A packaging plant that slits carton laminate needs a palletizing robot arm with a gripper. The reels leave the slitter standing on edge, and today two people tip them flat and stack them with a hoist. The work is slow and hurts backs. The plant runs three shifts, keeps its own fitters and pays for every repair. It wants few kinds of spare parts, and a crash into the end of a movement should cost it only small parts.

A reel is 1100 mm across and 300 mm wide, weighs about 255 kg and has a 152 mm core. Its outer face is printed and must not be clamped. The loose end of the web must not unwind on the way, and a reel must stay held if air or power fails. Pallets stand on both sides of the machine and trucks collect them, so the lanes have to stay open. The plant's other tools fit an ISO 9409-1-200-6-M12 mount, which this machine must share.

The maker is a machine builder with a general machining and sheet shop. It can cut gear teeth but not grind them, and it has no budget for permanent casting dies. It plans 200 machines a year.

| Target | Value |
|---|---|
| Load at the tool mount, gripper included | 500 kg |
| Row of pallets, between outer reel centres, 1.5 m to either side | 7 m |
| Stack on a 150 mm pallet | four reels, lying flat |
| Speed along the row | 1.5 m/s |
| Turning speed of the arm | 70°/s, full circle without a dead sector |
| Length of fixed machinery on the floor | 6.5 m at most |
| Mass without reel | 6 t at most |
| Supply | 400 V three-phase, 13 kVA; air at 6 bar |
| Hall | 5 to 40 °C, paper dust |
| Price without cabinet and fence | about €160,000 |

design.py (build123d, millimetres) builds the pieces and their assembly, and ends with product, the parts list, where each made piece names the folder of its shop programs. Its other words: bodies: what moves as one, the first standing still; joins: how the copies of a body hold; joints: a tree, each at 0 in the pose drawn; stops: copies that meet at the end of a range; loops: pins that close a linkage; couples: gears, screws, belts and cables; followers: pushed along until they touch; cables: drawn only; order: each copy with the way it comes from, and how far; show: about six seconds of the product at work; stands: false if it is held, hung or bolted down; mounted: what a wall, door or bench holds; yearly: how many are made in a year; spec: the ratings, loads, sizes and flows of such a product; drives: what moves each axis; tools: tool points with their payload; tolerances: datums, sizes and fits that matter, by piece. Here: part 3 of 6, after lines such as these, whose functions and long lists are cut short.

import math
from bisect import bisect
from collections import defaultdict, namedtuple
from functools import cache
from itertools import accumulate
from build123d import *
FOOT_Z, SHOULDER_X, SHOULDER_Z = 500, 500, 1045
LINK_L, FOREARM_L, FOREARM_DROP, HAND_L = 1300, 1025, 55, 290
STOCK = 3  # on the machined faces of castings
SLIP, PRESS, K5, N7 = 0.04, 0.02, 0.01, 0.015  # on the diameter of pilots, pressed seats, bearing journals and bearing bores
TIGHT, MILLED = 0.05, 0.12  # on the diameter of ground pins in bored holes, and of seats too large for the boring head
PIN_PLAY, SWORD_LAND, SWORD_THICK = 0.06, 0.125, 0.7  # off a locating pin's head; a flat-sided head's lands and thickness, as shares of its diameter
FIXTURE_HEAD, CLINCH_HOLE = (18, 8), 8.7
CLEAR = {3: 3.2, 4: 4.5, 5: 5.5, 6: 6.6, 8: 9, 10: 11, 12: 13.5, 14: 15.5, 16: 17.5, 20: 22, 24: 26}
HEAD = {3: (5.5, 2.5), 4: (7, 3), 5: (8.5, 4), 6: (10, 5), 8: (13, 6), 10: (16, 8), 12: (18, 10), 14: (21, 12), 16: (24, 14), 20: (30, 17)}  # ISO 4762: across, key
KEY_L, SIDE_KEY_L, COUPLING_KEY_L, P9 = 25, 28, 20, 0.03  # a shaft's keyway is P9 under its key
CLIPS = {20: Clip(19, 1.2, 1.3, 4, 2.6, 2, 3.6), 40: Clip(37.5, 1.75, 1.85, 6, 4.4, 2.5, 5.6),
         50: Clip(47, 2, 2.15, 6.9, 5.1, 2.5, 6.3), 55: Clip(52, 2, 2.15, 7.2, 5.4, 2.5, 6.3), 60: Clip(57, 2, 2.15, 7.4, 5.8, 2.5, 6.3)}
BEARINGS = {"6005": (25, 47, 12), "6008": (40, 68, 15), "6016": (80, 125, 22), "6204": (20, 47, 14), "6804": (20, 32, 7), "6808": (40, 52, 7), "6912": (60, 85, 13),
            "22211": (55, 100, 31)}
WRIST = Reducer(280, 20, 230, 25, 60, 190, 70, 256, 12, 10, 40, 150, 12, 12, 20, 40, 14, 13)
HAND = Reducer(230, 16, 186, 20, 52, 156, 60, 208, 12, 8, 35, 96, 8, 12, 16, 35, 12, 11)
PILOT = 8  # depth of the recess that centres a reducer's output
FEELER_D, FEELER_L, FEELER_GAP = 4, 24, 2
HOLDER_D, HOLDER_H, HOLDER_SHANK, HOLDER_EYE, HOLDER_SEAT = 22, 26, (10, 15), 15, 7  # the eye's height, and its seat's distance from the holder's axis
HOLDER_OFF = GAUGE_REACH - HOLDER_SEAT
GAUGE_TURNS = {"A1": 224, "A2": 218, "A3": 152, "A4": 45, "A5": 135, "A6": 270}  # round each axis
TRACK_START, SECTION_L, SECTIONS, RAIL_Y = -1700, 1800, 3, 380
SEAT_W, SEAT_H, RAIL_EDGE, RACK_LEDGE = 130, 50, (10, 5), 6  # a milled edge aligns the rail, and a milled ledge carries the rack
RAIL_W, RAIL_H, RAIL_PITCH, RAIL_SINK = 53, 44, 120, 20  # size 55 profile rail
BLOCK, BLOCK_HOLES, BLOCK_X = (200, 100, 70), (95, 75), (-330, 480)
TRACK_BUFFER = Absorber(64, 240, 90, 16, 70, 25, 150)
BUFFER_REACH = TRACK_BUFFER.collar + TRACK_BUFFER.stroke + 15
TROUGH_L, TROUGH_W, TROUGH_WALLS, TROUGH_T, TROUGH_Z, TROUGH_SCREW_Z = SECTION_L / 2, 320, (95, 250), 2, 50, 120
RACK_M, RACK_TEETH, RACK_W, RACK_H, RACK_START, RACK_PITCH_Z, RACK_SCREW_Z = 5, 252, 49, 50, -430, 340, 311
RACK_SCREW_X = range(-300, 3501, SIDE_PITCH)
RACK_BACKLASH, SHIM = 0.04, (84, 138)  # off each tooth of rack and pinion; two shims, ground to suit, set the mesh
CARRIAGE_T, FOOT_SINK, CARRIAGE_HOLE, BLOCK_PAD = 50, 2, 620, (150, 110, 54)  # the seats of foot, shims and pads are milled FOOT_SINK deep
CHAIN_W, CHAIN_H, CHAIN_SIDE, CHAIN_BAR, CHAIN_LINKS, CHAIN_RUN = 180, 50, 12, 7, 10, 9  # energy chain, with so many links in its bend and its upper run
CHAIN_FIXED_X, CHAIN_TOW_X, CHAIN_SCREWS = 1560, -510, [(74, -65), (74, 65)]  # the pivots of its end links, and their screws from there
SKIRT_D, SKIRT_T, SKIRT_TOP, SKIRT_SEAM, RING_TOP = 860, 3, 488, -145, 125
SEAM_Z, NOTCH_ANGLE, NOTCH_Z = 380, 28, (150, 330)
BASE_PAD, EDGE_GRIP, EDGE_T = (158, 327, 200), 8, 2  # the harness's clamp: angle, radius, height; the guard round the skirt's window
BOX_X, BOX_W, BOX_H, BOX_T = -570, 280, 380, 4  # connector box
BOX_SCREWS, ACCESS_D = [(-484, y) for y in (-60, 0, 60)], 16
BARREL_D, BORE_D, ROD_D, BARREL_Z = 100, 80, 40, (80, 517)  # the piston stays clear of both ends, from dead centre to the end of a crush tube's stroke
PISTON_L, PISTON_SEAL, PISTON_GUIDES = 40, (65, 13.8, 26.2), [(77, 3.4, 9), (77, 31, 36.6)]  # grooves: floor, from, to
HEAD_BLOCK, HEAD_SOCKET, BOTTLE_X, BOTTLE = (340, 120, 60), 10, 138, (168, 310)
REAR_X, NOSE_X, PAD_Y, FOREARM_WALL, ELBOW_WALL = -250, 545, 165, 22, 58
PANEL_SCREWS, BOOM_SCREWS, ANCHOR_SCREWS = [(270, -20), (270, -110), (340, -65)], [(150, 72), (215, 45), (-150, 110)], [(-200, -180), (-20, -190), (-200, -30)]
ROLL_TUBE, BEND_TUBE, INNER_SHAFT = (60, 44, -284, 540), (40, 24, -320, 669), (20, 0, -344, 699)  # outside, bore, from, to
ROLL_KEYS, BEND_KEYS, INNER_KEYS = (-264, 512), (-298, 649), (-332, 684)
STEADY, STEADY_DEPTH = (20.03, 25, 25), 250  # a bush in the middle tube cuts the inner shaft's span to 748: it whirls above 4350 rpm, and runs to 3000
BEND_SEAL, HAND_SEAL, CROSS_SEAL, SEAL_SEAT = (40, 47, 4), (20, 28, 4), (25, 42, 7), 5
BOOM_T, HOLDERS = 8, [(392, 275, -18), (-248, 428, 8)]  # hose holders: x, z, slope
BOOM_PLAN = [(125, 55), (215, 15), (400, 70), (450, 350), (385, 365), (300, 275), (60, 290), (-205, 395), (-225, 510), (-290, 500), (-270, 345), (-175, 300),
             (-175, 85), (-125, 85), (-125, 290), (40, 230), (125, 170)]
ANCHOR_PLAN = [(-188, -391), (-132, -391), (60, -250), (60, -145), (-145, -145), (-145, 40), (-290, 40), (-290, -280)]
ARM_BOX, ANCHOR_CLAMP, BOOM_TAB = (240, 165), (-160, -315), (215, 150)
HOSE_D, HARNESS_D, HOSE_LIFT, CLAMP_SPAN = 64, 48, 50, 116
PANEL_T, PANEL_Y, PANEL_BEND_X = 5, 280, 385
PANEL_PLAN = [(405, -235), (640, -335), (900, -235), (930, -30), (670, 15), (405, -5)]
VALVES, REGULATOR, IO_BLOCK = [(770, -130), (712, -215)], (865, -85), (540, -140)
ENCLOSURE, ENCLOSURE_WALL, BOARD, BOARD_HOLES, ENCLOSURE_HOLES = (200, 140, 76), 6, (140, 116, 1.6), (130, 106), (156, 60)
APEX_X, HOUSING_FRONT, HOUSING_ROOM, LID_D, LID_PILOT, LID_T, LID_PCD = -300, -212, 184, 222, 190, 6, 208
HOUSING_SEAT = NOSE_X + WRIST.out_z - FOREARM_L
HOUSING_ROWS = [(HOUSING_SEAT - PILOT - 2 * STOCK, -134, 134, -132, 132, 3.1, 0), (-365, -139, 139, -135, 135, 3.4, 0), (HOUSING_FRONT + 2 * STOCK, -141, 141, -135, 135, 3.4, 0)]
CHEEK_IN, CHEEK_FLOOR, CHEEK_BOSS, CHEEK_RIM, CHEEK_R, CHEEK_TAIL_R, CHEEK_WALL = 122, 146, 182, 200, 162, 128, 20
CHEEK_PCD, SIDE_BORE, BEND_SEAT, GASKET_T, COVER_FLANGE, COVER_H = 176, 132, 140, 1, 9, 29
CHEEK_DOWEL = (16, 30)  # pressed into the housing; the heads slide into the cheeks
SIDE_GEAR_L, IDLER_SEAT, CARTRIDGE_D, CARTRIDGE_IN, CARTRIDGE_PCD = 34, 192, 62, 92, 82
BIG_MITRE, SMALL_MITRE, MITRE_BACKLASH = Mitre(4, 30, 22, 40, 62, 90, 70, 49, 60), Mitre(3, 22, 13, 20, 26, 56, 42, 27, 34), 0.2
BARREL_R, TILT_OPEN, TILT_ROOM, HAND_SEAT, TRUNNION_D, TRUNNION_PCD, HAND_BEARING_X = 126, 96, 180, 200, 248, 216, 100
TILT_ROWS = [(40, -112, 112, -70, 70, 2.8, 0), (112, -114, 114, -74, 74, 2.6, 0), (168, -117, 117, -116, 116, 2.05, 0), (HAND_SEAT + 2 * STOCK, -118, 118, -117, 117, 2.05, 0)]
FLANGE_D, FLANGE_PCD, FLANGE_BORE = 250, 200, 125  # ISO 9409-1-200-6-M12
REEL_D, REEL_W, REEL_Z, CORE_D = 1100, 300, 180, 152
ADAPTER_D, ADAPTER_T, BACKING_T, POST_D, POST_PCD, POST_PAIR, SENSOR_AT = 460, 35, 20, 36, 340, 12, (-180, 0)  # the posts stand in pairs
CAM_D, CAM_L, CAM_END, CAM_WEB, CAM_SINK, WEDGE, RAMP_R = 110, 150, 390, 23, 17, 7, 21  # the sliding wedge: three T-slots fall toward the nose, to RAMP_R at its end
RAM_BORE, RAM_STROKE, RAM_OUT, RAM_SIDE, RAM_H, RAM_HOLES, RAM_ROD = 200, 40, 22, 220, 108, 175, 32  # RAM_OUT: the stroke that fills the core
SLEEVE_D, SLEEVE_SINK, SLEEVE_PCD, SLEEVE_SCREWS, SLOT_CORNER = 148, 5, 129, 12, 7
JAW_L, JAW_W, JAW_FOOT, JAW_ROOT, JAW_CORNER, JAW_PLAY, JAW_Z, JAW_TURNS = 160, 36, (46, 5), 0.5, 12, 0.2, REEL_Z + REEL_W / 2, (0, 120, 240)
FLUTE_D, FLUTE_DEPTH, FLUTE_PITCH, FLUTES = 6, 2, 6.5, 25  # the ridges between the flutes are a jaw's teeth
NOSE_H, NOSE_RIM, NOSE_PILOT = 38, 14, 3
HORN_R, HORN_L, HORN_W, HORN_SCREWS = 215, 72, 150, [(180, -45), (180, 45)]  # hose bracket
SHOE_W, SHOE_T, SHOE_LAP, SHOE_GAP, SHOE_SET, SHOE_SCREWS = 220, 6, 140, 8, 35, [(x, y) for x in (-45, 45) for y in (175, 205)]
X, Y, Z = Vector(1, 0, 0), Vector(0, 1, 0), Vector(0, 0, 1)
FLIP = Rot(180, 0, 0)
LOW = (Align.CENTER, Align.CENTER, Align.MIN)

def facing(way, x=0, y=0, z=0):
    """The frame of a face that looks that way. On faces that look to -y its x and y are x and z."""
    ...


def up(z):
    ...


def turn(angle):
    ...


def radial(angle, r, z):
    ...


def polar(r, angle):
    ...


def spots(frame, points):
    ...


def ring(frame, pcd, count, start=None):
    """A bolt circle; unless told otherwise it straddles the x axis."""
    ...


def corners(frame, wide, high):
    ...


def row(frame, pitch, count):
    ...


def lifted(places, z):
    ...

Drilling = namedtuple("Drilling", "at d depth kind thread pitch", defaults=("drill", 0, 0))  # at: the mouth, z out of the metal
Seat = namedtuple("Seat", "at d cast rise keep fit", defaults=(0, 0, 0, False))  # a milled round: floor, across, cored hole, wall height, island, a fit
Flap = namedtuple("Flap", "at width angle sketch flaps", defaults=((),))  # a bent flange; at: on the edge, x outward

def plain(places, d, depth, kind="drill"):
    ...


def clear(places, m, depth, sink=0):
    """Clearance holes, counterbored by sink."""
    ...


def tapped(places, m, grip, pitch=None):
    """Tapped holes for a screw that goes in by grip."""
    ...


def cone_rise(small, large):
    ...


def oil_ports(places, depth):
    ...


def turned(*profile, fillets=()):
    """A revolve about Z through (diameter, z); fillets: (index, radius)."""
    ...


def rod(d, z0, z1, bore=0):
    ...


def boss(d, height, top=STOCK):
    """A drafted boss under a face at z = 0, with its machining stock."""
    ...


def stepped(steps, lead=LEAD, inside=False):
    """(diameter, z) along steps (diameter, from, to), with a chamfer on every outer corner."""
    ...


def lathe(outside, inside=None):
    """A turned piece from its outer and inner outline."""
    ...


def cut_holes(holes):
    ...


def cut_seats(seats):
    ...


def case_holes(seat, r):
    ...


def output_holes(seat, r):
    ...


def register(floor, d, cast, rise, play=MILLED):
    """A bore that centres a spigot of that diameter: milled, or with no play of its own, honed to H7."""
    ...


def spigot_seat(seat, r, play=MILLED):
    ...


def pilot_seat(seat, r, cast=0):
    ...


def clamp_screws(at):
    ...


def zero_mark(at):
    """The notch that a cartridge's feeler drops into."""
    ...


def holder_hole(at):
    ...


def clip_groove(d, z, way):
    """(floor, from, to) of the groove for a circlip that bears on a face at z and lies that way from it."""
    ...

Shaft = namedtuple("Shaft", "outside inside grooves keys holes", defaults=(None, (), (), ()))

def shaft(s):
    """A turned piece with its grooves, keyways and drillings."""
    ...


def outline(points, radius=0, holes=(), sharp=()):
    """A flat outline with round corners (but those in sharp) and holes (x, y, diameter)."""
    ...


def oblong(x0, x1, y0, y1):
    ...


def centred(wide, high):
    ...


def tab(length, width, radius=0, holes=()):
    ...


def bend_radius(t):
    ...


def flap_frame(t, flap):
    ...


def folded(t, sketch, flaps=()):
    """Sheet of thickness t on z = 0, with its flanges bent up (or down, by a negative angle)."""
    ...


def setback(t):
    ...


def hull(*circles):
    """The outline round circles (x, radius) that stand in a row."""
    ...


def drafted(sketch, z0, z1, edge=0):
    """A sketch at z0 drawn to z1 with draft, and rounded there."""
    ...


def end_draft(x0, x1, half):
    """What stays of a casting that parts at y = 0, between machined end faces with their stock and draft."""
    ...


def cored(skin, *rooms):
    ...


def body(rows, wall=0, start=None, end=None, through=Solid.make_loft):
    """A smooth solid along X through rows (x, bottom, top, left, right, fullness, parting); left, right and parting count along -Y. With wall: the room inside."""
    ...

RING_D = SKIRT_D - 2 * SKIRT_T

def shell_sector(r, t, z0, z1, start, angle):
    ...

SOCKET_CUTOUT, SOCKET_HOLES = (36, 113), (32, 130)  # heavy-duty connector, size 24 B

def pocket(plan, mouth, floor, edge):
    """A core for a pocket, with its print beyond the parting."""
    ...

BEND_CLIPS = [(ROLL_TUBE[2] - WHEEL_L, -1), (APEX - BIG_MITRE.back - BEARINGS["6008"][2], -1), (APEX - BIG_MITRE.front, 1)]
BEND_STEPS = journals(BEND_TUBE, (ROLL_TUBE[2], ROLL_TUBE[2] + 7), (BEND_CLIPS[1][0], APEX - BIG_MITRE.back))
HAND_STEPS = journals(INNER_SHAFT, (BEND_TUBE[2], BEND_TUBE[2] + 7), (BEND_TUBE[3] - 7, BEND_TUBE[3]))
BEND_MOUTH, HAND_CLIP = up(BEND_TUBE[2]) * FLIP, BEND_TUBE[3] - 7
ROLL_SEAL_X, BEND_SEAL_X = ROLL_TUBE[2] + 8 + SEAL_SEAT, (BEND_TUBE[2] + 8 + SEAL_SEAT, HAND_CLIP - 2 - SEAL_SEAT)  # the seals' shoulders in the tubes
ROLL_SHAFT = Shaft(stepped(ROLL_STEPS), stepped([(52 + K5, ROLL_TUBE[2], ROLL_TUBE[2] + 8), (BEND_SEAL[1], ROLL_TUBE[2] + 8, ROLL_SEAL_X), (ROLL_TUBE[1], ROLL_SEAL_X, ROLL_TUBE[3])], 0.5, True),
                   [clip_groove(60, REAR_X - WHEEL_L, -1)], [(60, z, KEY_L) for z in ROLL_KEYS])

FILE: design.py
BEND_SHAFT = Shaft(stepped(BEND_STEPS), stepped([(32 + K5, BEND_TUBE[2], BEND_TUBE[2] + 8), (HAND_SEAL[1], BEND_TUBE[2] + 8, BEND_SEAL_X[0]), (BEND_TUBE[1], *BEND_SEAL_X),
                                                 (HAND_SEAL[1], BEND_SEAL_X[1], HAND_CLIP - 2), (29, HAND_CLIP - 2, HAND_CLIP), (32 - N7, HAND_CLIP, BEND_TUBE[3])], 0.5, True),
                   [clip_groove(40, *clip) for clip in BEND_CLIPS], [(40, z, KEY_L) for z in BEND_KEYS],
                   plain([BEND_MOUTH], STEADY[1] + 1, STEADY_DEPTH - STEADY[2]) + plain([BEND_MOUTH], STEADY[1], STEADY_DEPTH, "ream"))
HAND_SHAFT = Shaft(stepped(HAND_STEPS, 0.5), grooves=[clip_groove(20, HAND_CLIP, -1)], keys=[(20, z, length) for z, length in zip(INNER_KEYS, (COUPLING_KEY_L, KEY_L))],
                   holes=tapped([up(INNER_SHAFT[3])], 6, 15))


def make_roll_shaft():
    return shaft(ROLL_SHAFT)


def make_bend_shaft():
    return shaft(BEND_SHAFT)


def make_hand_shaft():
    return shaft(HAND_SHAFT)


# ---------------------------------------------------------------- hose boom and valve panel; flat x, y are the forearm's x, z
BOOM_CLAMPS = [Pos(x, z) * turn(a) * FLIP for x, z, a in HOLDERS]
BOOM_EDGE = [Vector(p) for p in BOOM_PLAN[6:8]]
TAB_ROOT = Location(Plane((BOOM_EDGE[0] + BOOM_EDGE[1]) / 2, x_dir=(BOOM_EDGE[1] - BOOM_EDGE[0]).cross(Z), z_dir=Z)) * Pos(BOOM_T, 0)
BOOM_HARNESS = TAB_ROOT * Pos(bend_radius(BOOM_T), 0, setback(BOOM_T) + BOOM_TAB[0] - 30) * Rot(0, -90, 0)
BOOM_HOLES = tapped([s for at in BOOM_CLAMPS + [BOOM_HARNESS] for s in clamp_screws(at)], 8, BOOM_T) + tapped(corners(Pos(*ARM_BOX) * FLIP, *ENCLOSURE_HOLES), 6, BOOM_T)
ANCHOR_HOLES = tapped(clamp_screws(Pos(*ANCHOR_CLAMP) * FLIP), 8, BOOM_T)


def hose_boom_sheet():
    with BuildSketch() as boom:
        add(outline(BOOM_PLAN, 14, [(x, z, CLEAR[8]) for x, z in BOOM_SCREWS]))
        with Locations(TAB_ROOT):
            Rectangle(2 * BOOM_T, BOOM_TAB[1], align=(Align.MAX, Align.CENTER))
    return BOOM_T, boom.sketch, [Flap(TAB_ROOT, BOOM_TAB[1], 90, tab(*BOOM_TAB, 14))]


def make_hose_boom():
    with BuildPart() as boom:
        add(folded(*hose_boom_sheet()))
        cut_holes(BOOM_HOLES)
    return boom.part


def hose_anchor_sheet():
    return BOOM_T, outline(ANCHOR_PLAN, 14, [(*p, CLEAR[8]) for p in ANCHOR_SCREWS])


def make_hose_anchor():
    with BuildPart() as anchor:
        add(folded(*hose_anchor_sheet()))
        cut_holes(ANCHOR_HOLES)
    return anchor.part


PANEL_FACE = up(PAD_Y - PANEL_Y)
VALVE_SCREWS, REGULATOR_SCREWS, IO_SCREWS = [(-11, -13), (11, -13)], [(-34, 0), (34, 0)], [(0, -58), (0, 58)]
PANEL_UNITS = [(PANEL_FACE * Pos(*p) * FLIP, screws) for p, screws in [(VALVES[0], VALVE_SCREWS), (VALVES[1], VALVE_SCREWS), (REGULATOR, REGULATOR_SCREWS), (IO_BLOCK, IO_SCREWS)]]
PANEL_HOLES = tapped([s for at, screws in PANEL_UNITS for s in spots(at, screws)], 4, PANEL_T)


def valve_panel_sheet():
    back = setback(PANEL_T)
    z0, z1 = PANEL_PLAN[0][1], PANEL_PLAN[-1][1]
    middle, start = (z0 + z1) / 2, PANEL_PLAN[0][0]
    rise = PANEL_Y - PAD_Y + PANEL_T - 2 * back
    face = Flap(Pos(rise, 0), z1 - z0, 90, outline([(x - start, z - middle) for x, z in PANEL_PLAN], 30, sharp=(0, 5)))
    foot = outline([(250, -135), (PANEL_BEND_X - 30, z0), (PANEL_BEND_X, z0), (PANEL_BEND_X, z1), (250, z1)], 12, [(*p, CLEAR[8]) for p in PANEL_SCREWS], sharp=(2, 3))
    return PANEL_T, foot, [Flap(Pos(PANEL_BEND_X, middle), z1 - z0, -90, tab(rise, z1 - z0), [face])]


def make_valve_panel():
    with BuildPart() as panel:
        add(folded(*valve_panel_sheet()))
        cut_holes(PANEL_HOLES)
    return panel.part


# ---------------------------------------------------------------- wrist
LEFT, RIGHT, AHEAD = facing(Y), facing(-Y), facing(X)
ROLL_SEAT, HOUSING_FACE = AHEAD * up(NOSE_X - FOREARM_L), AHEAD * up(HOUSING_FRONT)
CROSS, MIDWAY = Pos(APEX_X, 0), Pos(APEX_X / 2, 0)
CHEEK_SCREWS = spots(CROSS, [polar(CHEEK_PCD / 2, s * a) for s in (-1, 1) for a in range(42, 151, 36)])
CHEEK_PINS = spots(CROSS, [polar(CHEEK_PCD / 2, s * 96) for s in (-1, 1)])
BEND_BUFFERS = spots(HOUSING_FACE, [(0, -126), (0, 126)])
HOUSING_PLUGS = [facing(Z * s, APEX_X, 0, s * 137) for s in (-1, 1)]
ROLL_HOLDER = ROLL_SEAT * turn(GAUGE_TURNS["A4"]) * Pos(WRIST.body_d / 2 + HOLDER_OFF, 0, WRIST.out_z - PILOT) * FLIP
ROLL_MARK = radial(GAUGE_TURNS["A4"], WRIST.body_d / 2, WRIST.out_z - PILOT - HOLDER_EYE)  # on the reducer's case
HOUSING_FLOOR = Seat(AHEAD * up(HOUSING_SEAT + WRIST.web), 172)
HOUSING_SEATS = [Seat(HOUSING_FACE, 340, 170), register(HOUSING_FACE * up(-13), LID_PILOT, 170, 13),
                 HOUSING_FLOOR, Seat(AHEAD * up(HOUSING_SEAT + 5), 68 - N7, 40, 15, fit=True), Seat(AHEAD * up(HOUSING_SEAT - 2), 60, 40, 7),
                 Seat(AHEAD * up(HOUSING_SEAT - PILOT) * FLIP, 310, 170), pilot_seat(ROLL_SEAT, WRIST, 40),
                 *[s for side in (LEFT, RIGHT) for s in (Seat(side * CROSS * up(CHEEK_IN), 300, 110), Seat(side * CROSS * up(60), SIDE_BORE, 110, CHEEK_IN - 60))]]
HOUSING_HOLES = (output_holes(ROLL_SEAT, WRIST) + tapped(ring(HOUSING_FACE, LID_PCD, 6, 0), 6, 10) + tapped(BEND_BUFFERS, 6, 10)
                 + tapped([side * at * up(CHEEK_IN) for side in (LEFT, RIGHT) for at in CHEEK_SCREWS], 16, 23)
                 + plain([side * at * up(CHEEK_IN) for side in (LEFT, RIGHT) for at in CHEEK_PINS], CHEEK_DOWEL[0], 16, "ream")
                 + oil_ports(HOUSING_PLUGS, 50) + holder_hole(ROLL_HOLDER))


@cache
def housing_skin():
    with BuildPart() as skin:
        add(body(HOUSING_ROWS))
        add(end_draft(HOUSING_SEAT - PILOT, HOUSING_FRONT, 125), mode=Mode.INTERSECT)
        Box(1000, 2 * (CHEEK_IN + STOCK), 400, mode=Mode.INTERSECT)
    return skin.part


@cache
def housing_room():
    floor = HOUSING_SEAT + WRIST.web + STOCK
    with BuildPart() as room:
        add(AHEAD * turned((0, floor - 84), (50, floor - 80), (50, floor), (HOUSING_ROOM, floor), (HOUSING_ROOM, HOUSING_FRONT + 70), (0, HOUSING_FRONT + 82), fillets=[(3, 5)]))
        for side in (LEFT, RIGHT):
            add(side * CROSS * turned((0, 0), (SIDE_BORE - 4, 0), (SIDE_BORE - 14, 165), (0, 165)))
    return room.part


def make_wrist_housing():
    with BuildPart() as housing:
        add(cored(housing_skin(), housing_room()))
        cut_seats(HOUSING_SEATS)
        cut_holes(HOUSING_HOLES)
    return housing.part


HOUSING_LID = Shaft(stepped([(LID_PILOT - 0.1, -12, 0), (LID_D, 0, LID_T)]), grooves=[(LID_PILOT - 5, -8, -4)], holes=clear(ring(up(LID_T), LID_PCD, 6, 0), 6, LID_T))


def make_housing_lid():
    return shaft(HOUSING_LID)


def cheek_plan(inset=0):
    return hull((APEX_X, CHEEK_TAIL_R - inset), (0, CHEEK_R - inset))


RIM_INSET = 9
RIM_SCREWS = ([polar(CHEEK_R - RIM_INSET, a) for a in (-90, -30, 30, 90)] + [(APEX_X + x, y) for x, y in (polar(CHEEK_TAIL_R - RIM_INSET, a) for a in (100, 153, 207, 260))]
              + [(APEX_X / 2, s * ((CHEEK_R + CHEEK_TAIL_R) / 2 - RIM_INSET + 1)) for s in (-1, 1)])
BEND = up(BEND_SEAT) * FLIP  # seat of the A5 reducer in the drive cheek
CHEEK_PLUGS = [CROSS * radial(s * 126, CHEEK_TAIL_R - 4, 176) for s in (-1, 1)]  # fill and drain
CHEEK_SEATS = [Seat(CROSS * up(CHEEK_FLOOR), 208), Seat(CROSS * up(CHEEK_IN - 0.5), CARTRIDGE_D, rise=CHEEK_FLOOR - CHEEK_IN + 0.5, fit=True), Seat(MIDWAY * up(CHEEK_BOSS), 60)]
CHEEK_HOLES = (clear(lifted(CHEEK_SCREWS, CHEEK_FLOOR), 16, 24) + plain([at * up(CHEEK_IN) * FLIP for at in CHEEK_PINS], CHEEK_DOWEL[0], 16, "ream")
               + tapped(ring(CROSS * up(CHEEK_FLOOR), CARTRIDGE_PCD, 4), 6, 10) + plain([MIDWAY * up(CHEEK_BOSS)], 20, 30, "ream") + tapped(spots(up(CHEEK_RIM), RIM_SCREWS), 6, 12)
               + oil_ports(CHEEK_PLUGS, 22))
DRIVE_CHEEK_SEATS = CHEEK_SEATS + [Seat(BEND, WRIST.flange_d + 4, 210, BEND_SEAT - CHEEK_IN), spigot_seat(BEND, WRIST)._replace(cast=30)]
DRIVE_CHEEK_HOLES = CHEEK_HOLES + case_holes(BEND, WRIST)
SUPPORT_CHEEK_HOLES = CHEEK_HOLES + zero_mark(Pos(*polar(TRUNNION_D / 2 + HOLDER_EYE, GAUGE_TURNS["A5"]), CHEEK_IN) * FLIP)
SUPPORT_CHEEK_SEATS = CHEEK_SEATS + [Seat(up(144) * FLIP, 125 - N7, 80, 22, fit=True), Seat(up(146) * FLIP, 114, 80, 2), Seat(up(157) * FLIP, 100, 80, 11, fit=True)]


def cheek_skin():
    return drafted(cheek_plan(), CHEEK_RIM + STOCK, CHEEK_IN - STOCK, 12)


def cheek_room(hub_d, hub_top, bore):
    floor = CHEEK_FLOOR + STOCK
    with BuildPart() as room:
        add(pocket(cheek_plan(CHEEK_WALL), CHEEK_RIM + STOCK, floor, 5))
        add(up(hub_top) * boss(hub_d, hub_top - floor + 1), mode=Mode.SUBTRACT)
        add(MIDWAY * up(CHEEK_BOSS) * boss(48, CHEEK_BOSS - floor + 1), mode=Mode.SUBTRACT)
        add(turned((0, 100), *bore, (0, bore[-1][1])))
    return room.part


def drive_cheek_room():
    return cheek_room(296, CHEEK_BOSS, [(275, 100), (278, 137), (224, 137), (222, 165), (42, 165), (40, 190)])


def support_cheek_room():
    return cheek_room(160, 162, [(116, 100), (119, 141), (92, 141), (90, 170)])

def cheek(room, seats, holes):
    with BuildPart() as plate:
        add(cored(cheek_skin(), room))
        split(bisect_by=Plane.XY.offset(CHEEK_IN))
        split(bisect_by=Plane.XY.offset(CHEEK_RIM), keep=Keep.BOTTOM)
        cut_seats(seats)
        cut_holes(holes)
    return plate.part


def make_drive_cheek():
    return cheek(drive_cheek_room(), DRIVE_CHEEK_SEATS, DRIVE_CHEEK_HOLES)


def make_support_cheek():
    return cheek(support_cheek_room(), SUPPORT_CHEEK_SEATS, SUPPORT_CHEEK_HOLES)


COVER_HOLES = clear(spots(up(COVER_FLANGE), RIM_SCREWS), 6, COVER_FLANGE, 2)


def cheek_cover_skin():
    with BuildPart() as skin:
        add(drafted(cheek_plan(), -STOCK, COVER_FLANGE, 2))
        add(drafted(cheek_plan(17), COVER_FLANGE, COVER_H, 16))
    return skin.part


def cheek_cover_room():
    return pocket(cheek_plan(23), -STOCK, COVER_H - 7, 10)


def make_cheek_cover():
    with BuildPart() as cover:
        add(cored(cheek_cover_skin(), cheek_cover_room()))
        split(bisect_by=Plane.XY)
        cut_holes(COVER_HOLES)
    return cover.part


def cheek_gasket_sheet():
    with BuildSketch() as gasket:
        add(cheek_plan(0.5))
        add(cheek_plan(CHEEK_WALL), mode=Mode.SUBTRACT)
        with Locations(*RIM_SCREWS):
            Circle(CLEAR[6] / 2, mode=Mode.SUBTRACT)
    return GASKET_T, gasket.sketch


def make_cheek_gasket():
    return folded(*cheek_gasket_sheet())


SHAFT_END = CHEEK_BOSS + SIDE_GEAR_L
SIDE_KEY = CHEEK_BOSS + SIDE_GEAR_L / 2
CROSS_SEAT = 47 + K5  # the outer rings slide, each to its shoulder
CROSS_SEAL_Z = CHEEK_BOSS - 13 - CROSS_SEAL[2]
CARTRIDGE_BORE = stepped([(CROSS_SEAT, CARTRIDGE_IN, CARTRIDGE_IN + 12), (CROSS_SEAL[1] - 3, CARTRIDGE_IN + 12, CROSS_SEAL_Z), (CROSS_SEAL[1], CROSS_SEAL_Z, CHEEK_BOSS - 12),
                          (CROSS_SEAT, CHEEK_BOSS - 12, CHEEK_BOSS)], 0.5, True)
CARTRIDGE = Shaft(stepped([(CARTRIDGE_D - SLIP, CARTRIDGE_IN, CHEEK_FLOOR), (98, CHEEK_FLOOR, CHEEK_FLOOR + 10), (CARTRIDGE_D, CHEEK_FLOOR + 10, CHEEK_BOSS)]), CARTRIDGE_BORE,
                  holes=clear(ring(up(CHEEK_FLOOR + 10), CARTRIDGE_PCD, 4), 6, 10))
BEND_HOLDER = radial(GAUGE_TURNS["A5"], TRUNNION_D / 2, TILT_OPEN + 8) * turn(-90)
TRUNNION = Shaft(stepped([(TILT_ROOM - SLIP, CARTRIDGE_IN, TILT_OPEN), (TRUNNION_D, TILT_OPEN, TILT_OPEN + 16), (92, TILT_OPEN + 16, CHEEK_IN), (80 - PRESS, CHEEK_IN, CHEEK_BOSS)]), CARTRIDGE_BORE,
                 holes=clear(ring(up(TILT_OPEN + 16), TRUNNION_PCD, 8), 8, 16) + holder_hole(BEND_HOLDER))
IDLER_CLIP, IDLER_TIP = IDLER_SEAT + BEARINGS["6204"][2], CHEEK_RIM + COVER_H - 8  # the cover keeps the pin from creeping out
IDLER_PIN = Shaft(stepped([(20 + 2 * PRESS, CHEEK_BOSS - 28, CHEEK_BOSS), (27, CHEEK_BOSS, IDLER_SEAT), (20 + K5, IDLER_SEAT, IDLER_CLIP + 4), (16, IDLER_CLIP + 4, IDLER_TIP)], 0.5),
                  grooves=[clip_groove(20, IDLER_CLIP, 1)])


CROSS_JOURNALS = [(25 + K5, CARTRIDGE_IN, CARTRIDGE_IN + 12), (25 - PRESS, CARTRIDGE_IN + 12, CHEEK_BOSS - 12), (25 + K5, CHEEK_BOSS - 12, CHEEK_BOSS)]
# The side gears of A5 are shrunk on: the fit alone carries 200 N m against 110 at the motor's peak, so the keys see no reversals. Those of A6 slide on.
BEND_TIP, HAND_TIP = 20 + 0.03, 20 - PRESS


def cross_shaft(m, tip):
    """From a mitre gear through two bearings to a side gear."""
    steps = [(m.bore, m.front - 5, m.back), (m.bore + 10, m.back, CARTRIDGE_IN - 1), (30, CARTRIDGE_IN - 1, CARTRIDGE_IN)] if m.bore > 20 else [(20, m.front - 4, m.back), (30, m.back, CARTRIDGE_IN)]
    return Shaft(stepped(steps + CROSS_JOURNALS + [(tip, CHEEK_BOSS, SHAFT_END + 4)], 0.5),
                 grooves=[clip_groove(m.bore, m.front, -1), clip_groove(20, SHAFT_END, 1)], keys=[(m.bore, (m.front + m.back) / 2, KEY_L), (20, SIDE_KEY, SIDE_KEY_L)])


def make_cartridge():
    return shaft(CARTRIDGE)


def make_trunnion():
    return shaft(TRUNNION)


def make_idler_pin():
    return shaft(IDLER_PIN)


def make_bend_cross_shaft():
    return shaft(cross_shaft(BIG_MITRE, BEND_TIP))


def make_hand_cross_shaft():
    return shaft(cross_shaft(SMALL_MITRE, HAND_TIP))


HAND_FACE, TILT_MOUTH = AHEAD * up(HAND_SEAT), RIGHT * up(TILT_OPEN)
TILT_PLUGS = [RIGHT * radial(s * 110, BARREL_R - 4, 20) for s in (-1, 1)]  # fill and drain
TILT_FLOOR = Seat(LEFT * BEND * up(WRIST.out_z + WRIST.web), 169, 80)
TILT_SEATS = [Seat(TILT_MOUTH, 2 * BARREL_R + 6, 160), register(TILT_MOUTH * up(-6), TILT_ROOM, 160, 6), TILT_FLOOR,
              Seat(LEFT * up(BEND_SEAT - WRIST.out_z + PILOT), 2 * BARREL_R + 2, 170), pilot_seat(LEFT * BEND, WRIST, 80),
              Seat(HAND_FACE, 250, 165), spigot_seat(HAND_FACE, HAND), Seat(AHEAD * up(HAND_BEARING_X + 12), 70),
              Seat(AHEAD * up(HAND_BEARING_X), 47 - N7, rise=12, fit=True), Seat(AHEAD * up(80), 42, rise=20)]
TILT_HOLES = output_holes(LEFT * BEND, WRIST) + case_holes(HAND_FACE, HAND) + tapped(ring(TILT_MOUTH, TRUNNION_PCD, 8), 8, 19) + oil_ports(TILT_PLUGS, 40)


@cache
def tilt_skin():
    with BuildPart() as skin:
        add(body(TILT_ROWS))
        add(end_draft(0, HAND_SEAT, 117), mode=Mode.INTERSECT)
        left = BEND_SEAT - WRIST.out_z + PILOT + STOCK
        add(LEFT * turned((0, left), (2 * BARREL_R - 6, left), (2 * BARREL_R, 0), (2 * BARREL_R - 7, -TILT_OPEN - STOCK), (0, -TILT_OPEN - STOCK)))
    return skin.part


def tilt_rooms():
    web = BEND_SEAT - WRIST.out_z - WRIST.web - STOCK
    wall = HAND_BEARING_X + 12 + STOCK
    return (LEFT * turned((0, 115), (88, 115), (93, web), (174, web), (176, -TILT_OPEN), (173, -135), (0, -135)),
            AHEAD * turned((0, wall), (104, wall), (HAND.body_d - 8, 174), (HAND.body_d - 8, HAND_SEAT + 90), (0, HAND_SEAT + 102), fillets=[(1, 10)]))


def make_tilting_body():
    with BuildPart() as tilt:
        add(cored(tilt_skin(), *tilt_rooms()))
        cut_seats(TILT_SEATS)
        cut_holes(TILT_HOLES)
    return tilt.part


FLANGE_BACK = HAND_SEAT + HAND.out_z - HAND_L
FLANGE_PIN = Pos(*polar(FLANGE_PCD / 2, 90))
HAND_HOLDER = turn(GAUGE_TURNS["A6"]) * Pos(HAND.body_d / 2 + HOLDER_OFF, 0, FLANGE_BACK - 5) * FLIP
HAND_MARK = radial(GAUGE_TURNS["A6"] - 90, HAND.body_d / 2, HAND.out_z - 5 - HOLDER_EYE)  # on the reducer's case
TOOL_FLANGE = Shaft(stepped([(FLANGE_D, FLANGE_BACK - 5, 0)]), stepped([(HAND.out_d + SLIP, FLANGE_BACK - 5, FLANGE_BACK), (60, FLANGE_BACK, FLANGE_BACK + HAND.web), (FLANGE_BORE, FLANGE_BACK + HAND.web, 0)], inside=True),
                    holes=output_holes(up(HAND_SEAT - HAND_L), HAND) + tapped(ring(Pos(), FLANGE_PCD, 6, 0), 12, 36) + plain([FLANGE_PIN], 12, 16, "ream")
                    + holder_hole(HAND_HOLDER))


def make_tool_flange():
    return shaft(TOOL_FLANGE)


# ---------------------------------------------------------------- core gripper
RAM = turn(45) * up(ADAPTER_T)  # under the air cylinder, whose sides face the posts
POSTS = [at for s in (-1, 1) for at in ring(Pos(), POST_PCD, 4, 45 + s * POST_PAIR)]
HORN, HORN_FLAP = up(ADAPTER_T) * turn(180), Flap(Pos(HORN_R, 0), HORN_W, 90, tab(HORN_L, HORN_W, 14))
TOOL_CLAMP = flap_frame(BOOM_T, HORN_FLAP) * Pos(HORN_L - 26, 0) * FLIP
HORN_HOLES = tapped(clamp_screws(TOOL_CLAMP), 8, BOOM_T)
ADAPTER = Shaft(stepped([(FLANGE_BORE - MILLED, -6, 0), (ADAPTER_D, 0, ADAPTER_T)]), stepped([(117, -6, ADAPTER_T - 13), (FLANGE_PCD + 22, ADAPTER_T - 13, ADAPTER_T)], inside=True),
                holes=clear(ring(up(ADAPTER_T - 13), FLANGE_PCD, 6, 0), 12, ADAPTER_T - 13) + clear(lifted(POSTS, ADAPTER_T), 12, ADAPTER_T) + plain([FLANGE_PIN * FLIP], 12, 16, "ream")
                + tapped(corners(RAM, RAM_HOLES, RAM_HOLES), 12, ADAPTER_T) + tapped(spots(HORN, HORN_SCREWS), 8, 17))
BACKING_BORE = register(up(BACKING_T - SLEEVE_SINK), SLEEVE_D, RAM_ROD + 12, SLEEVE_SINK)
BACKING_HOLES = (clear(lifted(POSTS, BACKING_T), 12, BACKING_T, 13) + clear(ring(FLIP, SLEEVE_PCD, SLEEVE_SCREWS), 8, BACKING_T - SLEEVE_SINK)
                 + tapped(spots(up(BACKING_T), SHOE_SCREWS), 8, BACKING_T) + tapped([Pos(*SENSOR_AT, BACKING_T)], 18, BACKING_T, 1))
POST_L = REEL_Z - BACKING_T - ADAPTER_T
POST = Shaft(stepped([(POST_D, 0, POST_L)]), holes=tapped([FLIP, up(POST_L)], 12, 28))
CAM = Shaft(stepped([(CAM_D - 2 * SLIP, CAM_END - CAM_L, CAM_END)]),
            holes=plain([up(CAM_END - CAM_L) * FLIP], RAM_ROD + 1, CAM_L - CAM_WEB - CAM_SINK, "flat") + clear([up(CAM_END)], 16, CAM_WEB + CAM_SINK, CAM_SINK))
RAMP = Pos(RAMP_R, 0, CAM_END) * Rot(0, -WEDGE, 0) * facing(X) * Pos(0, -CAM_L / 2)  # the middle of a T-slot's floor; y runs downhill
RAMP_NECK, RAMP_TEE = JAW_W + 3 * JAW_PLAY, (JAW_FOOT[0] + 3 * JAW_PLAY, JAW_FOOT[1] + JAW_PLAY)
JAW_SOLE = up(-JAW_Z) * RAMP * up(JAW_PLAY / 4)
SLEEVE_END, SLOT_START = JAW_Z + (JAW_L + JAW_PLAY) / 2 + NOSE_PILOT, JAW_Z - (JAW_L + JAW_PLAY) / 2
SLEEVE = Shaft(stepped([(SLEEVE_D, REEL_Z - SLEEVE_SINK, SLEEVE_END)]), stepped([(CAM_D, REEL_Z - SLEEVE_SINK, SLEEVE_END)], inside=True),
               holes=tapped(ring(up(SLEEVE_END), SLEEVE_PCD, 6), 8, 16) + tapped(ring(up(REEL_Z - SLEEVE_SINK) * FLIP, SLEEVE_PCD, SLEEVE_SCREWS), 8, 14))
MANDREL_NOSE = Shaft([(CAM_D - 1.1, -NOSE_PILOT), (CAM_D - 0.1, 0.5 - NOSE_PILOT), (CAM_D - 0.1, 0), (SLEEVE_D - 4, 0), (SLEEVE_D - 2, 1), (SLEEVE_D - 2, NOSE_RIM - 1), (104, NOSE_H)],
                     holes=clear(ring(up(NOSE_H), SLEEVE_PCD, 6), 8, NOSE_H, NOSE_H - NOSE_RIM))


def make_gripper_adapter():
    return shaft(ADAPTER)


def backing_plate_sheet():
    with BuildSketch() as plate:
        Circle(ADAPTER_D / 2)
        Circle(BACKING_BORE.cast / 2, mode=Mode.SUBTRACT)
    return BACKING_T, plate.sketch


def make_backing_plate():
    with BuildPart() as plate:
        add(folded(*backing_plate_sheet()))
        cut_seats([BACKING_BORE])
        cut_holes(BACKING_HOLES)
    return plate.part


def make_gripper_post():
    return shaft(POST)


def jaw_plan():
    with BuildSketch() as plan:
        Rectangle(JAW_FOOT[0], JAW_L)
        chamfer(plan.vertices(), JAW_CORNER)
    return facing(X) * plan.sketch


def make_gripper_cam():
    with BuildPart() as cam:
        add(shaft(CAM))
        with Locations(*[turn(angle) * RAMP for angle in JAW_TURNS]):
            Box(RAMP_NECK, CAM_L + 20, CAM_D / 2, align=LOW, mode=Mode.SUBTRACT)
            Box(RAMP_TEE[0], CAM_L + 20, RAMP_TEE[1], align=LOW, mode=Mode.SUBTRACT)
    return cam.part


def make_gripper_sleeve():
    """Its three slots are open toward the nose, which closes them."""
    with BuildPart() as sleeve:
        add(shaft(SLEEVE))
        for angle in JAW_TURNS:
            extrude(radial(angle, 0, SLOT_START + JAW_L) * outline(centred(JAW_W + 2 * JAW_PLAY, 2 * JAW_L), SLOT_CORNER), amount=SLEEVE_D, mode=Mode.SUBTRACT)
    return sleeve.part


def make_grip_jaw():
    """Its toothed back has the core's radius about Z; its T-foot slopes like the ramp."""
    with BuildPart() as jaw:
        with BuildSketch(Plane.YZ):
            Rectangle(CORE_D / 2, JAW_L + 4, align=(Align.MIN, Align.CENTER))
            with Locations(((CORE_D + FLUTE_D) / 2 - FLUTE_DEPTH, 0)), GridLocations(1, FLUTE_PITCH, 1, FLUTES):
                Circle(FLUTE_D / 2, mode=Mode.SUBTRACT)
        revolve(axis=Axis.Z)
        extrude(jaw_plan(), amount=CORE_D, mode=Mode.INTERSECT)
        split(bisect_by=Plane(JAW_SOLE))
        with BuildSketch(Plane(JAW_SOLE * facing(-Y, z=JAW_FOOT[1]))), GridLocations(2 * JAW_W, 1, 2, 1):
            RectangleRounded(JAW_W, CORE_D, JAW_ROOT, align=(Align.CENTER, Align.MIN))
        extrude(amount=JAW_L, both=True, mode=Mode.SUBTRACT)
    return jaw.part


def make_mandrel_nose():
    return shaft(MANDREL_NOSE)


def tail_shoe_sheet():
    """Lies over the reel's rim and keeps the end of the web down; its slots set it to the reel."""
    edge = REEL_D / 2 + SHOE_GAP - bend_radius(SHOE_T)
    arm = outline([(-62, 150), (62, 150), (SHOE_W / 2, edge - 60), (SHOE_W / 2, edge), (-SHOE_W / 2, edge), (-SHOE_W / 2, edge - 60)], 15,
                  [(0, 300, 90), (0, 420, 100)], sharp=(3, 4))
    for (x, y0), (_, y1) in zip(SHOE_SCREWS[::2], SHOE_SCREWS[1::2]):
        arm -= SlotCenterPoint((x, (y0 + y1) / 2), (x, y1 + SHOE_SET), CLEAR[8])
    return SHOE_T, arm, [Flap(Pos(0, edge) * turn(90), SHOE_W, 90, tab(SHOE_LAP + BACKING_T - bend_radius(SHOE_T), SHOE_W, 15))]


def make_tail_shoe():
    return folded(*tail_shoe_sheet())


def hose_bracket_sheet():
    return BOOM_T, outline(oblong(158, HORN_R, -HORN_W / 2, HORN_W / 2), 14, [(*p, CLEAR[8]) for p in HORN_SCREWS], sharp=(1, 2)), [HORN_FLAP]


def make_hose_bracket():
    with BuildPart() as bracket:
        add(folded(*hose_bracket_sheet()))
        cut_holes(HORN_HOLES)
    return bracket.part


def make_resolver_board():
    return folded(BOARD[2], outline(centred(*BOARD[:2]), 0, [(x, y, CLEAR[3]) for x, y in centred(*BOARD_HOLES)]))


# ---------------------------------------------------------------- bought parts
# Pressed bushes, seals, dowels and clinch nuts are drawn at their nominal sizes, without the oversize that they are sold with
def hexagon(across, z0, z1):
    with BuildPart() as bar:
        with BuildSketch(Plane.XY.offset(z0)):
            RegularPolygon(across / 2, 6, major_radius=False)
        extrude(amount=z1 - z0)
    return bar.part


def block(wide, deep, z0, z1, radius=0):
    return Solid.extrude(up(z0) * outline(centred(wide, deep), radius).face(), Z * (z1 - z0))


def stud(m, length):
    return (0, -length), (m - 1.2, -length), (m, 0.6 - length), (m, 0)


def with_socket(solid, key, top):
    with BuildPart() as screw:
        add(solid)
        add(hexagon(key, top - 0.6 * key, top), mode=Mode.SUBTRACT)
    return screw.part


def with_hexagon(solid, across, z0, z1):
    with BuildPart() as fitting:
        add(solid)
        add(hexagon(across, z0, z1))
    return fitting.part


def make_screw(m, length):
    head, key = HEAD[m]
    return with_socket(turned(*stud(m, length), (head, 0), (head, 0.9 * m), (0.88 * head, m), (0, m)), key, m)


def make_button_screw(length):
    return with_socket(turned(*stud(6, length), (10.5, 0), (10.5, 0.5), (9.5, 1.3), (4.9, 3.3), (0, 3.3)), 4, 3.3)


def make_foot_bolt():
    return with_hexagon(turned(*stud(24, 90), (0, 0)), 36, 0, 15)


def make_edge_guard():
    """A U-section round the skirt's window, which lies about +x."""
    def pane(r, t, more):
        angle = NOTCH_ANGLE + math.degrees(4 * more / SKIRT_D)
        return shell_sector(r, t, NOTCH_Z[0] - more, NOTCH_Z[1] + more, -angle / 2, angle)
    inner, thick = RING_D / 2 - EDGE_T, SKIRT_T + 2 * EDGE_T
    groove = cored(pane(RING_D / 2, SKIRT_T, 2 * EDGE_GRIP), pane(inner, thick, 0))
    return cored(pane(inner, thick, EDGE_GRIP), pane(inner - 1, thick + 2, -2 * EDGE_T), groove)


def make_plug():
    return with_socket(turned(*stud(8, 8), (12, cone_rise(8, 12)), (12, 5), (0, 5)), 5, 5)


def make_clinch_nut():
    return turned((6, -0.9), (CLINCH_HOLE, -0.9), (CLINCH_HOLE, 0), (11, 0), (11, 4), (6, 4))


def make_lock_nut():
    with BuildPart() as nut:
        add(turned((10, 0), (16, 0), (19, 1.2), (19, 3.8), (16, 5), (10, 5)))
        add(hexagon(16, 0, 5), mode=Mode.INTERSECT)
    return nut.part


LUG_MOUTH = facing(X, 32, 0, 4.5)


def make_cable_lug():
    with BuildPart() as lug:
        extrude(hull((0, 8), (16, 3)), amount=2)
        add(LUG_MOUTH * rod(8, -18, 0))
        cut_holes(plain([up(2)], 8.4, 4))
    return lug.part


def make_dowel(d, length):
    return lathe(stepped([(d, 0, length)], 1.2))


def make_locating_pin(d, length):
    """Its shank is pressed in; its head slides."""
    return lathe(stepped([(d, 0, length / 2), (d - PIN_PLAY, length / 2, length)], 1.2))


def make_sword_pin(d, length):
    """Its two lands set the turn of the piece, and leave the distance to the round pin free."""
    land, thick = SWORD_LAND * d, SWORD_THICK * d
    half = [(d / 2, -land / 2), (d / 2, land / 2), (0, thick / 2)]
    with BuildPart() as pin:
        add(make_locating_pin(d, length))
        with BuildSketch(Plane.XY.offset(length / 2)):
            Circle(d)
            Polygon(*half, *[(-x, -y) for x, y in half], align=None, mode=Mode.SUBTRACT)
        extrude(amount=length / 2, mode=Mode.SUBTRACT)
    return pin.part


def make_bush(bore, outside, length):
    return rod(outside, 0, length, bore)


def make_o_ring(bore, cord):
    return Solid.make_torus((bore + cord) / 2, cord / 2)


def make_lip_seal(bore, outside, wide):
    """The lip is drawn free, 0.6 into its shaft."""
    step = (outside - bore) / 4
    return turned((bore + step / 2, 0), (outside, 0), (outside, wide), (outside - step, wide), (outside - step, wide / 3), (bore + 1.5 * step, wide / 3), (bore + step, wide), (bore - 1.2, 0.7 * wide), (bore - 1.2, 0.5 * wide))


def make_piston_seal():
    """A U-cup; its outer lip is drawn free, 0.6 into the barrel."""
    floor = PISTON_SEAL[0]
    return turned((floor, 0), (BORE_D - 0.1, 0), (BORE_D - 0.1, 5), (BORE_D + 1.2, 9), (BORE_D + 1.2, 10.5), (BORE_D - 3, 12), (BORE_D - 6, 7), (floor + 6, 7), (floor + 3, 12), (floor, 12))


def make_circlip(d):
    c = CLIPS[d]
    inner, across = c.groove / 2, c.gap / 2 + c.hole
    with BuildPart() as clip:
        with BuildSketch() as flat:
            with Locations((0, 0.2 * c.back)):
                Circle(inner + 0.8 * c.back)
            with Locations((-across, -0.6 * inner), (across, -0.6 * inner)):
                Rectangle(2 * c.hole, inner + c.lug, align=(Align.CENTER, Align.MAX))
            Circle(inner + c.lug, mode=Mode.INTERSECT)
            Circle(inner, mode=Mode.SUBTRACT)
            Rectangle(c.gap, inner + 2 * c.lug, align=(Align.CENTER, Align.MAX), mode=Mode.SUBTRACT)
            fillet(flat.vertices(), 0.15 * c.back)
            down = math.sqrt((inner + c.lug - c.hole) ** 2 - across ** 2)
            with Locations((-across, -down), (across, -down)):
                Circle(c.hole / 2, mode=Mode.SUBTRACT)
        extrude(amount=c.thick)
    return clip.part


def make_hole_plug():
    return turned((0, -BOX_T - 3), (ACCESS_D - 2, -BOX_T - 3), (ACCESS_D + 1.2, -BOX_T), (ACCESS_D, -BOX_T), (ACCESS_D, 0), (ACCESS_D + 5, 0), (ACCESS_D + 2, 2), (0, 2))


def raceway(size, play):
    bore, outside, wide = size
    land, deep = bore + (outside - bore) / 3 + play, (outside - bore) / 10
    return [(land, 0.3 * wide), (land - deep, 0.42 * wide), (land - deep, 0.58 * wide), (land, 0.7 * wide)]


def make_inner_ring(size):
    (bore, _, wide), race = size, raceway(size, 0)
    return turned((bore, 0), (race[0][0], 0), *race, (race[0][0], wide), (bore, wide))


def make_outer_ring(size):
    """One solid with the balls and both seals"""
    (bore, outside, wide), race = size, raceway(size, 0.1)
    lip = outside - (outside - bore) / 3
    return turned((outside, 0), (lip, 0), (lip, 0.4), (race[0][0], 0.4), *race, (race[0][0], wide - 0.4), (lip, wide - 0.4), (lip, wide), (outside, wide))


def make_buffer(size):
    d, high, m, length = size
    return turned(*stud(m, length), (d, 0), (d, high), (0, high), fillets=[(5, d / 10)])


def make_track_buffer():
    """A hydraulic shock absorber on its flange, in one piece with its rod"""
    b = TRACK_BUFFER
    with BuildPart() as absorber:
        add(lathe(stepped([(b.d, -b.behind, b.collar), (22, b.collar, b.collar + b.stroke), (48, b.collar + b.stroke, BUFFER_REACH)], 2)))
        add(block(b.flange, b.flange, 0, b.flange_t, 6))
        cut_holes(clear(corners(up(b.flange_t), b.holes, b.holes), 10, b.flange_t))
    return absorber.part


CHAIN_R = (FOOT_Z + FOOT_SINK - TROUGH_Z - TROUGH_T - CHAIN_H) / 2
CHAIN_PITCH = math.pi * CHAIN_R / CHAIN_LINKS


def chain_section():
    with BuildSketch() as link:
        RectangleRounded(CHAIN_W, CHAIN_H, 2)
        Rectangle(CHAIN_W - 2 * CHAIN_SIDE, CHAIN_H - 2 * CHAIN_BAR, mode=Mode.SUBTRACT)
    return link.sketch


def make_chain_end():
    """An end link, from its pivot along x, with the foot that it is screwed down by."""
    with BuildPart() as link:
        extrude(Plane.YZ * chain_section(), amount=60)
        add(Pos(72, 0) * block(28, CHAIN_W - 2 * CHAIN_SIDE, -CHAIN_H / 2, CHAIN_BAR - CHAIN_H / 2))
        cut_holes(clear(spots(up(CHAIN_BAR - CHAIN_H / 2), CHAIN_SCREWS), 6, CHAIN_BAR))
    return link.part


def make_energy_chain():
    """The towed end link, the upper run behind it and the bend; z points down."""
    centre = Pos(-CHAIN_RUN * CHAIN_PITCH, 0, CHAIN_R)
    links = [Pos(-(k + 0.5) * CHAIN_PITCH, 0) for k in range(CHAIN_RUN)] + [centre * Rot(0, (k + 0.5) * 180 / CHAIN_LINKS, 0) * up(-CHAIN_R) for k in range(CHAIN_LINKS)]
    with BuildPart() as chain:
        add(make_chain_end())
        extrude(Plane.YZ * chain_section(), amount=-CHAIN_RUN * CHAIN_PITCH)
        revolve(centre * up(-CHAIN_R) * (Plane.YZ * chain_section()), Axis(centre.position, Y), 180)
        with Locations(*links):
            Box(0.6 * CHAIN_PITCH, CHAIN_W - 2 * CHAIN_SIDE - 4, 2 * CHAIN_H, mode=Mode.SUBTRACT)
            with GridLocations(1, CHAIN_W, 1, 2):
                Box(3, 8, 2 * CHAIN_H, mode=Mode.SUBTRACT)
    return chain.part


def make_gauge_cartridge():
    """Its feeler is drawn sprung back."""
    feeler = (0, -FEELER_L), (0.6, -FEELER_L), (FEELER_D, 2 - FEELER_L), (FEELER_D, -8)
    return with_hexagon(turned(*feeler, *stud(8, 8)[1:], (12, cone_rise(8, 12)), (12, 20), (0, 20), fillets=[(8, 1.5)]), 13, 11, 17)


def make_breather():
    return turned(*stud(8, 8), (14, cone_rise(8, 14)), (14, 8), (26, 12), (26, 36), (0, 36), fillets=[(7, 5)])


def make_accumulator():
    d, length = BOTTLE
    return turned((10, -14), (22, -14), (22, 0), (50, 0), (50, 18), (d, 58), (d, length), (0, length), (0, length - 10), (d - 20, length - 10), (d - 20, 64), (10, 22),
                  fillets=[(5, 40), (6, 60), (9, 50)])


def make_filling_valve():
    return with_hexagon(turned(*stud(14, 10), (14, 16), (19, 16), (19, 34), (0, 34)), 19, 0, 10)


def make_bursting_disc():
    return with_hexagon(turned(*stud(14, 10), (14, 12), (16, 12), (16, 22), (8, 22), (8, 13), (0, 13)), 19, 0, 12)


SWITCH_H = 48


def make_pressure_switch():
    return with_hexagon(turned(*stud(14, 10), (14, 12), (22, 12), (22, 36), (12, 36), (12, SWITCH_H), (0, SWITCH_H)), 24, 0, 12)


def make_pressure_gauge():
    with BuildPart() as gauge:
        add(with_hexagon(turned(*stud(14, 10), (14, 22), (0, 22)), 17, 0, 12))
        add(facing(-Y, z=48) * turned((0, -14), (63, -14), (63, 14), (57, 14), (57, 12), (0, 12), fillets=[(1, 3)]))
    return gauge.part


def make_oiler():
    return turned(*stud(10, 9), (20, 0), (20, 8), (60, 22), (60, 70), (0, 70), fillets=[(7, 6)])


def make_sensor():
    return with_hexagon(turned(*stud(18, 17), (18, 36), (12, 36), (12, 56), (0, 56)), 24, 0, 4)


def make_gland(m, bore):
    with BuildPart() as gland:
        add(with_hexagon(turned(*stud(m, 6), (m + 2, 0), (m + 2, 22), (0, 22), fillets=[(5, 4)]), m + 4, 0, 5))
        add(rod(bore, -6, 22), mode=Mode.SUBTRACT)
    return gland.part


HOOD_H = 105


def make_heavy_connector():
    with BuildPart() as plug:
        add(block(44, 141, 0, 4, 5))
        add(block(43, 120, 4, 75, 8))
        add(block(50, 60, 18, 30, 3))
        add(rod(36, 75, HOOD_H))
        cut_holes(clear(corners(up(4), *SOCKET_HOLES), 4, 4))
    return plug.part


def make_hose_clamp(d):
    """The hose runs along x."""
    with BuildPart() as clamp:
        add(block(44, CLAMP_SPAN + 22, 0, 12, 10))
        add(block(40, 56, 12, HOSE_LIFT))
        add(facing(X, z=HOSE_LIFT) * turned((0, -24), (92, -24), (92, 24), (0, 24), fillets=[(1, 8), (2, 8)]))
        add(facing(X, z=HOSE_LIFT) * turned((0, -25), (d + 10, -25), (d + 1, -8), (d + 1, 8), (d + 10, 25), (0, 25)), mode=Mode.SUBTRACT)
        cut_holes(clear(clamp_screws(up(12)), 8, 12))
    return clamp.part


BOX_GLANDS = {16: [facing(X, ENCLOSURE[0] / 2, y, z) for y in (-42, -14, 14, 42) for z in (28, 58)],  # by thread: eight under the resolver box, one for each cable,
              20: [facing(X * s, s * ENCLOSURE[0] / 2, 0, 40) for s in (-1, 1)]}  # and two on the junction box
LID_SCREWS = corners(up(ENCLOSURE[2]), ENCLOSURE[0] - 18, ENCLOSURE[1] - 18)
BOARD_POSTS = corners(up(ENCLOSURE_WALL), *BOARD_HOLES)


def enclosure_threads(m):
    return [Drilling(at, m, 7, "flat", ENCLOSURE_WALL, 1.5) for at in BOX_GLANDS[m]] + tapped(LID_SCREWS, 4, 8) + tapped(BOARD_POSTS, 3, 5)


def make_enclosure(m):
    long, wide, high = ENCLOSURE
    with BuildPart() as box:
        add(block(long, wide, 0, high, 9))
        add(block(long - 2 * ENCLOSURE_WALL, wide - 32, ENCLOSURE_WALL, high, 3), mode=Mode.SUBTRACT)
        add(block(long - 32, wide - 2 * ENCLOSURE_WALL, ENCLOSURE_WALL, high, 3), mode=Mode.SUBTRACT)
        cut_holes(enclosure_threads(m) + clear(corners(up(ENCLOSURE_WALL), *ENCLOSURE_HOLES), 6, ENCLOSURE_WALL))
    return box.part


def make_enclosure_lid():
    return folded(4, outline(centred(*ENCLOSURE[:2]), 9, [(at.position.X, at.position.Y, CLEAR[4]) for at in LID_SCREWS]))


def make_standoff():
    with BuildPart() as post:
        add(with_hexagon(turned(*stud(3, 5), (0, 0)), 5.5, 0, 10))
        add(rod(3, 3, 10), mode=Mode.SUBTRACT)
    return post.part


def make_terminal_strip():
    with BuildPart() as strip:
        add(make_resolver_board())
        with GridLocations(8.2, 46, 12, 2):
            Box(8, 40, 40, align=LOW)
    return strip.part


VALVE_IN, VALVE_OUT, VALVE_EXHAUST = [facing(Y * way, x, 35.5 * way, 11) for x, way in ((0, -1), (-11, 1), (20, -1))]  # two push-in fittings and a silencer


def make_solenoid_valve():
    with BuildPart() as valve:
        add(Pos(4.5, 0) * block(86, 35, 0, 22, 1))
        add(Pos(62, 15) * block(29, 55, 0.5, 21.5, 2))
        add([at * rod(15, -18, 0, 8) for at in (VALVE_IN, VALVE_OUT, VALVE_EXHAUST)])
        cut_holes(clear(spots(up(22), VALVE_SCREWS), 4, 22))
    return valve.part


def make_pressure_regulator():
    with BuildPart() as unit:
        add(block(84, 50, 0, 7, 5))
        add(block(54, 60, 7, 72, 6))
        add(facing(-Y, z=42) * turned((0, -80), (42, -80), (42, -30), (50, -30), (50, 36), (32, 36), (32, 80), (0, 80), fillets=[(1, 5), (6, 4)]))
        add(turned((0, 72), (16, 72), (16, 78), (44, 78), (44, 98), (38, 98), (38, 96), (0, 96)))
        cut_holes(clear(spots(up(7), REGULATOR_SCREWS), 4, 7))
    return unit.part


def make_io_block():
    with BuildPart() as unit:
        add(block(56, 132, 0, 22, 8))
        add([at * rod(14, 22, 34, 8) for at in spots(Pos(), [(x, y) for x in (-14, 14) for y in (-36, -12, 12, 36)])])
        cut_holes(clear(spots(up(22), IO_SCREWS), 4, 22))
    return unit.part


def rail_section(length, play):
    w, n, h = RAIL_W / 2 + play, RAIL_W / 2 - 7 + play, RAIL_H
    half = [(w, -play), (w, 0.45 * h), (n, 0.58 * h), (n, 0.68 * h), (w, 0.8 * h), (w, h - 2 + play), (w - 2, h + play)]
    with BuildPart() as bar:
        extrude(Plane.YZ * outline(half + [(-y, z) for y, z in half[::-1]]), amount=length / 2, both=True)
    return bar.part


RAIL_SCREWS = row(up(RAIL_H), RAIL_PITCH, SECTIONS * SECTION_L // RAIL_PITCH)
BLOCK_THREADS = tapped(corners(up(BLOCK[2]), *BLOCK_HOLES), 12, 15)


def make_rail():
    with BuildPart() as rail:
        add(rail_section(SECTIONS * SECTION_L, 0))
        cut_holes(clear(RAIL_SCREWS, 14, RAIL_H, RAIL_SINK))
    return rail.part


def make_guide_block():
    with BuildPart() as runner:
        add(block(BLOCK[0] - 44, BLOCK[1], 13, BLOCK[2]))
        add(block(BLOCK[0], BLOCK[1] - 4, 13, BLOCK[2] - 3, 4))
        add(rail_section(BLOCK[0], 0.15), mode=Mode.SUBTRACT)
        cut_holes(BLOCK_THREADS)
    return runner.part


RACK_P = math.pi * RACK_M
RACK_FACE = RAIL_Y + SEAT_W / 2 - RACK_LEDGE
RACK_SCREWS = [facing(-Y, x, -RACK_FACE - RACK_W, RACK_SCREW_Z) for x in RACK_SCREW_X if (x - TRACK_START) % SECTION_L]


def make_rack():
    slope, tip, root, half = math.tan(math.radians(20)), RACK_PITCH_Z + RACK_M, RACK_PITCH_Z - 1.25 * RACK_M, RACK_P / 4 - RACK_BACKLASH / 2
    tooth = [(s * (half + (RACK_PITCH_Z - z) * slope), z) for s, z in ((-1, root), (-1, tip), (1, tip), (1, root))]
    end = RACK_START + RACK_TEETH * RACK_P
    teeth = [(RACK_START + (k + 0.5) * RACK_P + x, z) for k in range(RACK_TEETH) for x, z in tooth]
    edge = [(RACK_START, tip - RACK_H), (RACK_START, root), *teeth, (end, root), (end, tip - RACK_H)]
    with BuildPart() as rack:
        extrude(Face(Wire.make_polygon([(x, -RACK_FACE, z) for x, z in edge])), amount=RACK_W, dir=-Y)
        cut_holes(clear(RACK_SCREWS, 12, RACK_W, 15))
    return rack.part


def motor_zones(m):
    """Where stator, brake and resolver lie along a motor, and the bore that holds them."""
    return (-0.62 * m.length, -38), (-0.78 * m.length, -0.64 * m.length), (-0.88 * m.length, -0.82 * m.length), m.side - 26


def motor_plugs(m):
    """The cable ends of the power and resolver plugs; they look toward the flange."""
    return [Pos(m.side / 2 + 22, y, 130 - m.length) for y in (-20, 20)]

def make_motor_housing(m):
    bore, waist, cap = motor_zones(m)[3], -0.63 * m.length, 18 - m.length
    with BuildPart() as motor:
        with BuildSketch():
            Rectangle(m.side, m.side)
            Circle(m.pcd / 2 + 17, mode=Mode.INTERSECT)
        extrude(amount=-m.flange)
        with BuildSketch(Plane.XY.offset(-m.flange)):
            Rectangle(m.side - 4, m.side - 4)
            Rectangle(m.pcd - 24, m.pcd - 24, rotation=45, mode=Mode.INTERSECT)
            with PolarLocations(m.side / 2, 4):
                with GridLocations(1, m.side / 10, 1, 5):
                    Rectangle(12, 5, mode=Mode.SUBTRACT)
        extrude(amount=waist + m.flange)
        with BuildSketch(Plane.XY.offset(waist)):
            Rectangle(m.side, m.side)
            Rectangle(m.pcd - 20, m.pcd - 20, rotation=45, mode=Mode.INTERSECT)
        extrude(amount=cap - waist)
        chamfer(motor.faces().sort_by(Axis.Z)[0].edges(), 6)
        add(lathe(stepped([(0.6 * m.side, -m.length, cap + 4)], 4)))
        add(rod(m.spigot - SLIP, 0, 3.5))
        for at, d in zip(motor_plugs(m), (34, 26)):
            add(at * rod(d, -75, 0))
            add(at * facing(-X, z=-58) * rod(d - 4, 0, 26))
        add(turned((0, cap + 8), (bore, cap + 8), (bore, -24), (m.shaft + 8.1, -24), (m.shaft + 8.1, 4), (0, 4)), mode=Mode.SUBTRACT)
        add(rod(50, cap + 8, cap + 22, 30.1))
        cut_holes(plain(ring(Pos(), m.pcd, 4), CLEAR[m.screw], m.flange, "flat"))
    return motor.part


def make_motor_ring(m, k):
    """Stator (0), brake (1) or resolver (2)."""
    zones = motor_zones(m)
    return rod(zones[3], *zones[k], (0.6 * m.side + 2, 31, 31)[k])
